**Desk organizer tray**

**Who and why**
- People who work at a small desk and want their stationery sorted and in sight. Sold by design and stationery shops.

**What it holds**
- Lying flat: pencils, a ruler up to 220 mm long, an ink bottle up to 70 mm across.
- Standing: at least eight pencils (7 to 8 mm) and three pens (up to 13 mm), held at least 35 mm deep. A 7 mm pencil or 8 mm pen standing alone should lean 12 to 20 degrees, so that it is easy to pick.
- Tape rolls up to 80 mm across and 35 mm wide together.
- Note pads, 76 or 90 mm square, easy to take out.
- Clips and erasers up to 55 mm long, kept apart.

**Limits**
- At most 300 x 220 x 60 mm, and 400 g empty.

**Use**
- Carried with 2 kg of contents.
- A hand may press with 100 N on any bay's floor or on the pencil holder.
- A 20 N sideways push on the rim gives at most 2 mm.
- Pencil dust and ink can be cleaned out to the floor without tools.
- Heated rooms, 35 to 60% humidity through the year.

**Look and finish**
- A small slatted crate from all four sides, in natural materials, without visible fixings.
- Finish to EN 71-3, since children will handle it.

**Business**
- 500 a year.
- Works cost up to 45 dollars.

**Maker**
- A small homeware workshop with laser, lathe, presses, CNC router, saws, steam bending, sanding and spray room. Suppliers offer timber, sheet goods, mouldings, metalwork, leather and hardware.

---

**What the stationery asks for**

The contents set most of the plan. A 220 mm ruler cannot lie front to back, because the 220 mm depth limit includes two walls. It needs a bay along the length. A 90 mm pad needs a bay a little over 90 mm square.

The loads are modest, but they come from hands. The contents weigh 20 N; a pressing hand gives 100 N. A full tray weighs about 2.35 kg and slides away at roughly 12 N (23 N at a friction of 0.5), so the 20 N push on the rim is a fair worst case.

**Two rows of bays**

I put one full-length bay in front and a row of smaller ones behind. The rear row is 91.5 mm deep, which takes a 90 mm pad. At that depth the front bay would leave only 21.5 mm for a ruler beside a 70 mm ink bottle. So the long divider stands 10 mm behind the centre line, and the front bay measures 252 x 111.5 mm, with 41.5 mm beside the bottle. Behind, from the left, come 42.5 mm for tape, a 48 mm pencil holder, 92 mm for the pad, a 5 mm divider and 64.5 mm for clips. That last bay is split into two, each 43.25 mm deep.

The outside becomes 262 x 218 mm, which keeps 2 mm of the depth limit for tolerances. The height is 50 mm: the floor's top lies 8 mm above the desk, which leaves 42 mm for a standing pencil.

**Cherry boards, 5 mm thick**

A moulded tray loses on cost. A mould at, say, 15,000 dollars adds 30 dollars to each of the first 500 trays, two thirds of the budget. Sawn and routed wood needs no special tools. I choose cherry over oak because oak's open pores collect graphite and ink.

Thickness is a balance between mass and stiffness. The top slat of a long wall is 15.3 mm high and 237 mm long between its slot ends. At 3 mm thick it would give 3.9 mm under 20 N even with rigid ends (FL³/192EI, E = 10.3 GPa). At 5 mm that falls to 0.8 mm. Going to 8 mm would add about 100 g to the walls, dividers and holder sides and break the 400 g limit. One 5 mm thickness serves all these boards.

**A crate without loose slats**

Separate slats on corner posts would mean twelve slats and four posts to glue. Instead each wall is one board with two routed slots, 2 mm wide, which leave three equal slats. The slots stop 12.5 mm from the tray's corners, so uncut wood ties the slats together. Pairs of scored lines, 0.2 mm deep, carry the pattern on to the corners.

**Corners that hold each slat**

Finger joints would show and break up the slat pattern. A plain butt joint would rely on end grain when something pushes from inside. I stand the end walls between the long walls and give each slat a hidden stub tenon, 2.4 mm thick and 2.7 mm long. The upper two are 7.5 mm high; the floor groove trims the lowest to about 4.9 mm. The mortises are 3 mm deep, leaving a 2 mm skin outside. They keep clear of the slots.

**A floor that does not move**

Cherry moves about 1% across the grain over a year indoors. A solid floor 212 mm wide would move some 2 mm, while its grooves leave only 0.5 mm at each edge. A 4 mm cherry-faced plywood floor hardly moves, so it can be glued all round and ties the walls together.

It enters each wall by 2 mm, in a groove 2.5 mm deep and 4.4 mm high, which accepts sheet that runs thick. Housings 1.5 mm deep locate the dividers. They are gauged from the underside, so sheet thickness does not change the dividers' height.

**A pencil holder that leans and lifts**

A solid drilled block is the simple answer, but a 7 mm pencil in a 10 mm bore 42 mm deep leans only 4 degrees, and the bore is hard to clean. I use a plate on two side boards, open underneath, standing loose on the tray's floor. Its end lips lie in notches in the long divider and back wall, with 0.5 mm of play at each side and beneath.

The plate's thickness and the holes' width set the lean. For a pencil of diameter d in a hole D through thickness t, d/cos θ + t tan θ = D.

- Eight 12 mm holes pass through 18 mm of wood: a 7 mm pencil leans 15 degrees. Nine 10 mm holes through 10 mm would give the same lean, but a hand's 100 N would then put about 3.8 MPa across the grain (100 N × 38 / 4 on 250 mm³). Cherry bears 3.9 on average, so nearly half the plates could split.
- Three 13.5 mm holes pass through 18 mm: an 8 mm pen leans 16 degrees. Through 10 mm it would lean 25.

So the plate is 18 mm thick at all its holes.

The foot needs room as well. Three small holes side by side would put the outer ones 5.5 mm from the side boards, where a pencil whose foot meets the board leans only about 6 degrees. I keep each hole's middle at least 10.5 mm from the side boards, the long divider and the back wall. There 42 tan θ + d cos θ = 10.5 + D/2, which gives about 13 degrees for pencil and pen alike. The holes then stand as four pairs for pencils, one pen hole in the middle and a pair of pen holes at the back. The wood between them is 2.4 mm at its thinnest.

**Getting the pad out**

A 76 mm pad leaves 16 mm for a finger. A 90 mm pad nearly fills its bay, so the low divider beside it has a 25 mm finger notch at the rear. A 3 mm sill stays to hold back clips. This divider and the clip divider stand 28 mm above the floor.

**Making the pieces**

- **Walls:** sawn from planed boards and routed on both faces. Slot corners keep a 0.5 mm cutter radius. Mortises are longer than their tenons, so their round ends do no harm. The end walls are a mirrored pair, as the long divider meets them off centre.
- **Dividers and holder sides:** sawn from strip. The long and pad dividers are then routed lying flat.
- **Floor:** routed from sheet.
- **Pencil plate:** sawn, drilled from above, then rebated from below.
- **Bought in:** timber, plywood, glue and a plant oil certified to EN 71-3.

**Putting it together**

1. Glue the pad divider into the floor, then lower in the clip divider and the long divider. The housings set them square. Let this cure.
2. Glue on the end walls, then the back and front walls. Keep glue away from the slots.
3. Glue the two sides under the pencil plate as a separate unit.
4. Sand the rim level, ease the corners and oil.
5. Set the holder in loose.

**Check against the brief**

- **Size:** met, 262 x 218 x 50 mm.
- **Mass:** met, about 350 g (355 cm³ of cherry at 0.58 g/cm³ and 214 cm³ of plywood at 0.65, plus glue and oil).
- **Ruler and ink bottle:** met, in 252 x 111.5 mm, for both together with a ruler up to 41 mm wide. Pencils, under 200 mm long, lie there too.
- **Tape:** met, at least 42 mm wide with the holder pushed over and 91.5 mm long, for 35 and 80 mm.
- **Note pads:** size met, at least 91.5 mm each way. Taking out a 90 mm pad is to be tested, as its last 3 mm lie behind the sill.
- **Clips and erasers:** size met, two bays of 64.5 x 43.25 mm. Keeping them apart stays open. A heap above the sill can spill through the finger notch, and a thin clip may work out through a wall slot. The notch needs a higher sill, weighed against taking out the pad, and the slots need a backing strip at these bays.
- **Standing pencils and pens:** met, eight and three, 42 mm deep.
- **Lean:** to be tested. The holder allows 15 and 16 degrees where the foot is free, and about 13 where it meets a board, but friction at the foot may hold a pencil straighter. In a full holder their feet crowd and they lean less.
- **Cleaning:** met, the holder lifts out. A 90 mm pad and a full row of tape must come out first to give the fingers room.
- **Carrying 2 kg:** to be tested.
- **100 N on floor and holder:** to be tested on both. The plate is weakest along a line of four small holes. A hand pressing there gives about 1.2 MPa across the grain (100 N × 10.5 × 27.5 / 38 on 648 mm³), where cherry bears 3.9 on average. The test must also show that the thin wood between the holes holds.
- **20 N on the rim:** to be tested. I expect about 1.5 mm, since the corners are not rigid, and a little more on the back wall, whose top slat is notched. The corner glue should open first, at an estimated 40 N.
- **Humidity:** to be tested. Walls and dividers all have level grain and grow in height together, by about 0.5 mm.
- **Look:** met, no fixings show, though the long walls' end grain does at the corners.
- **EN 71-3:** to be tested, with the oil supplier's certificate as the starting point.
- **Cost:** not costed. One thickness for walls, dividers and holder sides, no special tools and one-piece slatted walls serve it. Before release, the workshop's hours and the suppliers' prices must be set against 45 dollars, and the hours against 500 trays a year.

One weakness lies outside the targets. Leaning down on the middle of a long wall's rim may split the wood beside the upper slot's ends, at an estimated 70 to 90 N. This is not settled: the long walls' upper slots need a bridge of uncut wood at mid-length, or the buyer must agree to the weaker rim for the slatted look. I have yet to ask.

design.py (build123d, millimetres) builds the pieces and their assembly, and ends with product, the parts list, where each made piece names the folder of its shop programs. Its other words: bodies: what moves as one, the first standing still; joins: how the copies of a body hold; joints: a tree, each at 0 in the pose drawn; loose: taken away before the rest moves; order: each copy with the way it comes from, and how far; show: about six seconds of the product at work; carries: the load of its use; yearly: how many are made in a year; spec: the ratings, loads, sizes and flows of such a product.

FILE: design.py
"""Slatted desk organizer tray in oiled cherry, with five bays and a lift-out pencil holder."""
from build123d import *

LENGTH, WIDTH, HEIGHT = 262, 218, 50
BOARD = 5  # walls and dividers
ROUND = 2  # outer edges of the walls
EASE = 1  # inner edges that a hand meets
INNER_X, INNER_Y = LENGTH / 2 - BOARD, WIDTH / 2 - BOARD

# Two slots part each wall into three equal slats; scored lines carry them on to the corners.
SLOT = 2
SLOT_MARGIN = 12.5  # from the tray's corner
SLOT_PITCH = (HEIGHT + SLOT) / 3
SLOT_Z = (HEIGHT / 2 - SLOT_PITCH / 2, HEIGHT / 2 + SLOT_PITCH / 2)
SLOT_CORNER = 0.5  # the square corners of slots and notches keep the cutter's radius
SCORE, SCORE_PITCH = 0.2, 1.5  # depth of the 90 degree vee, and the spacing of a pair

# Floor groove and housings
FIT, END_PLAY = 0.2, 0.3  # a sawn end never bottoms
DEPTH, HOUSING = BOARD / 2, BOARD + FIT
ENTRY = DEPTH - END_PLAY
CORNER = EASE + FIT / 2  # radius in the routed corners

# Cherry-faced plywood floor, glued in the groove and to the dividers
FLOOR, FLOOR_ENTRY, FLOOR_CORNER = 4, 2, 4
LIP = 4  # wood under the groove
GROOVE = FLOOR + 0.4  # plywood runs up to 0.3 thick
GROOVE_Z, GROOVE_LENGTH = LIP + GROOVE / 2, 2 * (INNER_X + DEPTH)
FLOOR_TOP = LIP + FLOOR
FLOOR_LENGTH, FLOOR_WIDTH = 2 * (INNER_X + FLOOR_ENTRY), 2 * (INNER_Y + FLOOR_ENTRY)
FLOOR_WEB = 2.5  # under the housings; gauged from the underside, it sets the dividers' height
FOOT = LIP + FLOOR_WEB  # where the dividers stand

# The end walls stand between the long walls. Each slat has a stub tenon, clear of the slots
MORTISE_DEPTH, MORTISE_HEIGHT = 3, 11
TENON_LENGTH, TENON_HEIGHT, LEAD_IN = MORTISE_DEPTH - END_PLAY, 7.5, 0.5
TENON_Z = (LIP + MORTISE_HEIGHT / 2, HEIGHT / 2, HEIGHT / 2 + SLOT_PITCH)
TONGUE = (BOARD - FIT) / 2  # thickness of a corner tenon
MORTISE, MORTISE_X = TONGUE + FIT, INNER_X + TONGUE / 2

# The long divider stands behind the centre line, level with the rim; the front bay takes a ruler beside an ink bottle.
DIVIDER_HEIGHT = HEIGHT - FOOT
DIVIDER_TENON_Z = [z - FOOT for z in TENON_Z[1:]]
REAR_BAY = 91.5
BAY_Y = INNER_Y - REAR_BAY / 2  # middle of the rear bays
DIVIDER_Y = INNER_Y - REAR_BAY - BOARD / 2  # middle of the long divider

# Pencil holder: a plate on two sides. It stands on the floor, its lips in notches of long divider and back wall.
HOLDER_X, HOLDER_PLAY = -59.5, 0.5
PLATE_LIP, PLATE_WIDTH, PLATE_LENGTH = 4, 48, REAR_BAY + 2 * BOARD
PLATE = 18  # with the holes' widths, it lets pencils and pens lean about 15 degrees
LEAN_ROOM = 10.5  # least from a hole's middle to any board, so that a foot that meets the board still leans enough
HOLE_X = PLATE_WIDTH / 2 - BOARD - LEAN_ROOM
END_REBATE, SIDE_REBATE = BOARD + HOLDER_PLAY, 2
NOTCH, NOTCH_DEPTH = PLATE_WIDTH + 2 * HOLDER_PLAY, PLATE_LIP + HOLDER_PLAY
SIDE_LENGTH, SIDE_HEIGHT = PLATE_LENGTH - 2 * END_REBATE, HEIGHT - FLOOR_TOP - PLATE + SIDE_REBATE
PENCIL_HOLE, PENCIL_PITCH, PENCIL_GRID, PENCIL_Y = 12, (2 * HOLE_X, 14.5), (2, 4), 37.75  # y: from the plate's front edge
PEN_HOLE, PEN_PLACES = 13.5, ((0, 72), (-HOLE_X, 85.5), (HOLE_X, 85.5))

# Two lower dividers part off the note pad and two equal bays for clips.
LOW_RIM = 36  # their top, above the desk
LOW_HEIGHT = LOW_RIM - FOOT
LOW_TOP = LOW_HEIGHT + 0.6  # end of the pad divider's housing
PAD_BAY = 92  # takes a 90 mm note pad, and leaves a finger's room beside a 76 mm one
PAD_X = HOLDER_X + PLATE_WIDTH / 2 + PAD_BAY + BOARD / 2
PAD_FRONT, PAD_LENGTH = DIVIDER_Y + BOARD / 2 - ENTRY, REAR_BAY + ENTRY - END_PLAY
FINGER, FINGER_ROOT, FINGER_NOSE = 25, 8, 5  # finger notch at the pad divider's rear end
SILL = 3  # under the notch, to keep the clips in
SILL_TOP = FLOOR_TOP + SILL - FOOT
CLIP_LENGTH = INNER_X - PAD_X - BOARD / 2 + ENTRY

# Boards stand along x, from y = 0 to BOARD; a wall's inner face is at y = 0.
UPRIGHT = (Align.CENTER, Align.MIN, Align.MIN)
FROM_LEFT = (Align.MIN, Align.CENTER)


def channels(places, heights, width, height, face=Plane.XZ, corner=CORNER):
    """Outlines of routed grooves, mortises, housings or notches on a board's face."""
    with BuildSketch(face) as outlines:
        with Locations([(x, z) for x in places for z in heights]):
            RectangleRounded(width, height, corner)
    return outlines.sketch


def notch(rim):
    """Outline of the notch for a lip of the pencil plate."""
    return channels([HOLDER_X], [rim], NOTCH, 2 * NOTCH_DEPTH, corner=SLOT_CORNER)


def tenons(shoulder, heights, thickness):
    """Stub tenons at a board's +x end, with round roots and a lead-in."""
    with BuildPart() as stubs:
        with BuildSketch(Plane.XZ):
            with Locations([(shoulder, z) for z in heights]):
                Rectangle(TENON_LENGTH, TENON_HEIGHT + 2 * CORNER, align=FROM_LEFT)
                with GridLocations(0, TENON_HEIGHT + 2 * CORNER, 1, 2):
                    SlotOverall(2 * TENON_LENGTH, 2 * CORNER, align=FROM_LEFT, mode=Mode.SUBTRACT)
        extrude(amount=-thickness)
        chamfer(stubs.edges().group_by(Axis.X)[-1].group_by(Axis.Y)[-1], LEAD_IN)
    return stubs.part


def eased_strip(start, end, height):
    """A divider's strip; its eased lower edges lead it into the floor's housing."""
    with BuildPart() as strip:
        with BuildSketch(Plane.YZ.offset(start)):
            RectangleRounded(BOARD, height, EASE, align=Align.MIN)
        extrude(amount=end - start)
    return strip.part


def slatted_board(length, span):
    """A wall's board with its slots and scored lines; span is the tray's size along it."""
    with BuildPart() as board:
        with BuildSketch(Plane.YZ) as section:
            Rectangle(BOARD, HEIGHT, align=Align.MIN)
            fillet(section.vertices().group_by(Axis.X)[-1], ROUND)
            fillet(section.vertices().group_by(Axis.X)[0].sort_by(Axis.Y)[-1], EASE)
        extrude(amount=length / 2, both=True)
        with BuildSketch(Plane.XZ):
            with Locations([(0, z) for z in SLOT_Z]):
                RectangleRounded(span - 2 * SLOT_MARGIN, SLOT, SLOT_CORNER)
        extrude(amount=-BOARD, mode=Mode.SUBTRACT)
        with BuildSketch(Plane.YZ):
            with Locations([(BOARD, z) for z in SLOT_Z]), GridLocations(0, SCORE_PITCH, 1, 2):
                RegularPolygon(SCORE, 4)
        extrude(amount=length / 2, both=True, mode=Mode.SUBTRACT)
    return board.part


def make_front_wall():
    with BuildPart() as wall:
        Box(LENGTH, BOARD, HEIGHT, align=UPRIGHT)
        fillet(wall.edges().group_by(Axis.Y)[1] + wall.edges().group_by(Axis.Y)[2], ROUND)
        add(slatted_board(LENGTH, LENGTH), mode=Mode.INTERSECT)
        extrude(channels([0], [GROOVE_Z], GROOVE_LENGTH, GROOVE), -DEPTH, mode=Mode.SUBTRACT)
        extrude(channels([-MORTISE_X, MORTISE_X], TENON_Z, MORTISE, MORTISE_HEIGHT), -MORTISE_DEPTH, mode=Mode.SUBTRACT)
    return wall.part


def make_back_wall():
    with BuildPart() as wall:
        add(make_front_wall())
        extrude(notch(HEIGHT), -BOARD, mode=Mode.SUBTRACT)
    return wall.part


def end_wall(divider):
    """An end wall; divider is the long divider's place along it."""
    with BuildPart() as wall:
        add(tenons(INNER_Y, TENON_Z, TONGUE))
        mirror(about=Plane.YZ)
        add(slatted_board(2 * INNER_Y, WIDTH))
        extrude(channels([0], [GROOVE_Z], WIDTH, GROOVE), -DEPTH, mode=Mode.SUBTRACT)
        extrude(channels([divider], TENON_Z[1:], HOUSING, MORTISE_HEIGHT), -MORTISE_DEPTH, mode=Mode.SUBTRACT)
    return wall.part


def make_left_wall():
    return end_wall(DIVIDER_Y)


def make_right_wall():
    return end_wall(-DIVIDER_Y)


def make_floor():
    with BuildPart() as floor:
        with BuildSketch():
            RectangleRounded(FLOOR_LENGTH, FLOOR_WIDTH, FLOOR_CORNER)
        extrude(amount=FLOOR)
        fillet(floor.edges().group_by(Axis.Z)[-1], EASE)  # leads it into the groove
        with BuildSketch(Plane.XY.offset(FLOOR_WEB)):
            with Locations((0, DIVIDER_Y)):
                Rectangle(LENGTH, HOUSING)
            with Locations((PAD_X, DIVIDER_Y)):
                Rectangle(HOUSING, WIDTH, align=(Align.CENTER, Align.MIN))
            with Locations((PAD_X, BAY_Y)):
                Rectangle(LENGTH, HOUSING, align=FROM_LEFT)
        extrude(amount=FLOOR, mode=Mode.SUBTRACT)
    return floor.part


def make_long_divider():
    with BuildPart() as divider:
        add(tenons(INNER_X, DIVIDER_TENON_Z, BOARD))
        mirror(about=Plane.YZ)
        add(eased_strip(-INNER_X, INNER_X, DIVIDER_HEIGHT))
        extrude(notch(DIVIDER_HEIGHT), -BOARD, mode=Mode.SUBTRACT)
        extrude(channels([PAD_X], [0], HOUSING, 2 * LOW_TOP, Plane.XZ.offset(-BOARD)), DEPTH, mode=Mode.SUBTRACT)
    return divider.part


def make_pad_divider():
    with BuildPart() as divider:
        with BuildSketch(Plane.XZ) as outline:
            Rectangle(PAD_LENGTH, LOW_HEIGHT, align=Align.MIN)
            with Locations((PAD_LENGTH - FINGER, SILL_TOP)):
                RectangleRounded(2 * FINGER, HEIGHT, FINGER_ROOT, align=Align.MIN, mode=Mode.SUBTRACT)
            fillet(outline.vertices().group_by(Axis.Y)[-1].sort_by(Axis.X)[-1], FINGER_NOSE)
        extrude(amount=-BOARD)
        add(eased_strip(0, PAD_LENGTH, LOW_HEIGHT), mode=Mode.INTERSECT)
        extrude(channels([BAY_Y - PAD_FRONT], [0], HOUSING, 2 * HEIGHT), -DEPTH, mode=Mode.SUBTRACT)
    return divider.part


def make_clip_divider():
    return eased_strip(-CLIP_LENGTH, 0, LOW_HEIGHT)


def make_holder_side():
    with BuildPart() as side:
        Box(SIDE_LENGTH, BOARD, SIDE_HEIGHT, align=UPRIGHT)
    return side.part


def make_pencil_plate():
    with BuildPart() as plate:
        Box(PLATE_WIDTH, PLATE_LENGTH, PLATE, align=UPRIGHT)
        fillet(plate.edges().group_by(Axis.Z)[-1], EASE)
        with Locations((0, 0), (0, PLATE_LENGTH - END_REBATE)):
            Box(PLATE_WIDTH, END_REBATE, PLATE - PLATE_LIP, align=UPRIGHT, mode=Mode.SUBTRACT)
        with GridLocations(PLATE_WIDTH - BOARD, 0, 2, 1):
            Box(BOARD, PLATE_LENGTH, SIDE_REBATE, align=UPRIGHT, mode=Mode.SUBTRACT)
        with Locations((0, PENCIL_Y, PLATE)), GridLocations(*PENCIL_PITCH, *PENCIL_GRID):
            Hole(PENCIL_HOLE / 2)
        with Locations([(x, y, PLATE) for x, y in PEN_PLACES]):
            Hole(PEN_HOLE / 2)
    return plate.part


if __name__ == "__main__":
    assembly = Compound(children=[
        Location((0, -INNER_Y, 0), (0, 0, 180)) * make_front_wall(),  # Front wall-1
        Location((0, INNER_Y, 0)) * make_back_wall(),  # Back wall-1
        Location((-INNER_X, 0, 0), (0, 0, 90)) * make_left_wall(),  # Left wall-1
        Location((INNER_X, 0, 0), (0, 0, -90)) * make_right_wall(),  # Right wall-1
        Location((0, 0, LIP)) * make_floor(),  # Floor-1
        Location((0, DIVIDER_Y - BOARD / 2, FOOT)) * make_long_divider(),  # Long divider-1
        Location((PAD_X + BOARD / 2, PAD_FRONT, FOOT), (0, 0, 90)) * make_pad_divider(),  # Pad divider-1
        Location((INNER_X, BAY_Y - BOARD / 2, FOOT)) * make_clip_divider(),  # Clip divider-1
        Location((HOLDER_X, DIVIDER_Y - BOARD / 2, HEIGHT - PLATE)) * make_pencil_plate(),  # Pencil plate-1
        Location((HOLDER_X - PLATE_WIDTH / 2, BAY_Y, FLOOR_TOP), (0, 0, -90)) * make_holder_side(),  # Left holder side-1
        Location((HOLDER_X + PLATE_WIDTH / 2, BAY_Y, FLOOR_TOP), (0, 0, 90)) * make_holder_side(),  # Right holder side-1
    ])

FOLDERS = {"Front wall": "front_wall", "Back wall": "back_wall", "Left wall": "left_wall", "Right wall": "right_wall",
           "Long divider": "long_divider", "Pad divider": "pad_divider", "Clip divider": "clip_divider",
           "Pencil plate": "pencil_plate", "Left holder side": "holder_side", "Right holder side": "holder_side"}
GLUED = {
    "Floor": ["Long divider", "Pad divider", "Clip divider", "Left wall", "Right wall", "Back wall", "Front wall"],
    "Long divider": ["Left wall", "Right wall", "Pad divider"],
    "Back wall": ["Left wall", "Right wall"],
    "Front wall": ["Left wall", "Right wall"],
    "Clip divider": ["Pad divider", "Right wall"],
    "Pencil plate": ["Left holder side", "Right holder side"],
}

product = {
    "name": "Slatted desk organizer tray",
    "yearly": 500,
    "pieces": {
        **{name: {"folder": folder, "material": "cherry", "finish": "cherry"} for name, folder in FOLDERS.items()},
        "Floor": {"folder": "floor", "material": "plywood", "finish": "cherry"},  # cherry-faced plywood
    },
    "bodies": {"tray": ["Floor-1"], "holder": ["Pencil plate-1", "Left holder side-1", "Right holder side-1"]},
    "joins": [[f"{one}-1", f"{other}-1", "glue"] for one, others in GLUED.items() for other in others],
    "joints": [{"name": "lift", "type": "slide", "on": "tray", "moves": "holder", "at": [HOLDER_X, BAY_Y, FLOOR_TOP],
                "axis": [0, 0, 1], "range": [0, HEIGHT], "loose": True}],
    # The floor's housings set the dividers square, and that glue cures before the walls go on.
    "order": [
        {"put": ["Floor-1"]},
        {"put": ["Pad divider-1"], "from": [0, 0, 1], "travel": 30},
        {"put": ["Clip divider-1"], "from": [0, 0, 1], "travel": 40},
        {"put": ["Long divider-1"], "from": [0, 0, 1], "travel": 50},
        {"put": ["Left wall-1"], "from": [-1, 0, 0], "travel": 30},
        {"put": ["Right wall-1"], "from": [1, 0, 0], "travel": 30},
        {"put": ["Back wall-1"], "from": [0, 1, 0], "travel": 30},
        {"put": ["Front wall-1"], "from": [0, -1, 0], "travel": 30},
        {"group": "holder", "steps": [{"put": ["Pencil plate-1"]},
                                      {"put": ["Left holder side-1", "Right holder side-1"], "from": [0, 0, -1], "travel": 30}]},
        {"put": ["@holder"], "from": [0, 0, 1], "travel": 50},
    ],
    "show": [{"move": {"lift": HEIGHT}, "seconds": 3}, {"move": {"lift": 0}, "seconds": 3}],
    "carries": [{"on": ["Floor-1"], "newtons": 20}],
    "spec": {"size": [LENGTH, WIDTH, HEIGHT], "grams": 350, "loads": [
        {"on": "Pencil plate-1", "newtons": 100, "way": [0, 0, -1]},  # a hand leans on the holder
        {"on": "Floor-1", "newtons": 100, "way": [0, 0, -1]},  # a hand presses into a bay
        # A push on the top slat; the full tray slides away at about 12 N.
        {"on": "Front wall-1", "newtons": 20, "way": [0, 1, 0], "at": [0, -WIDTH / 2, TENON_Z[-1]]},
    ]},
}
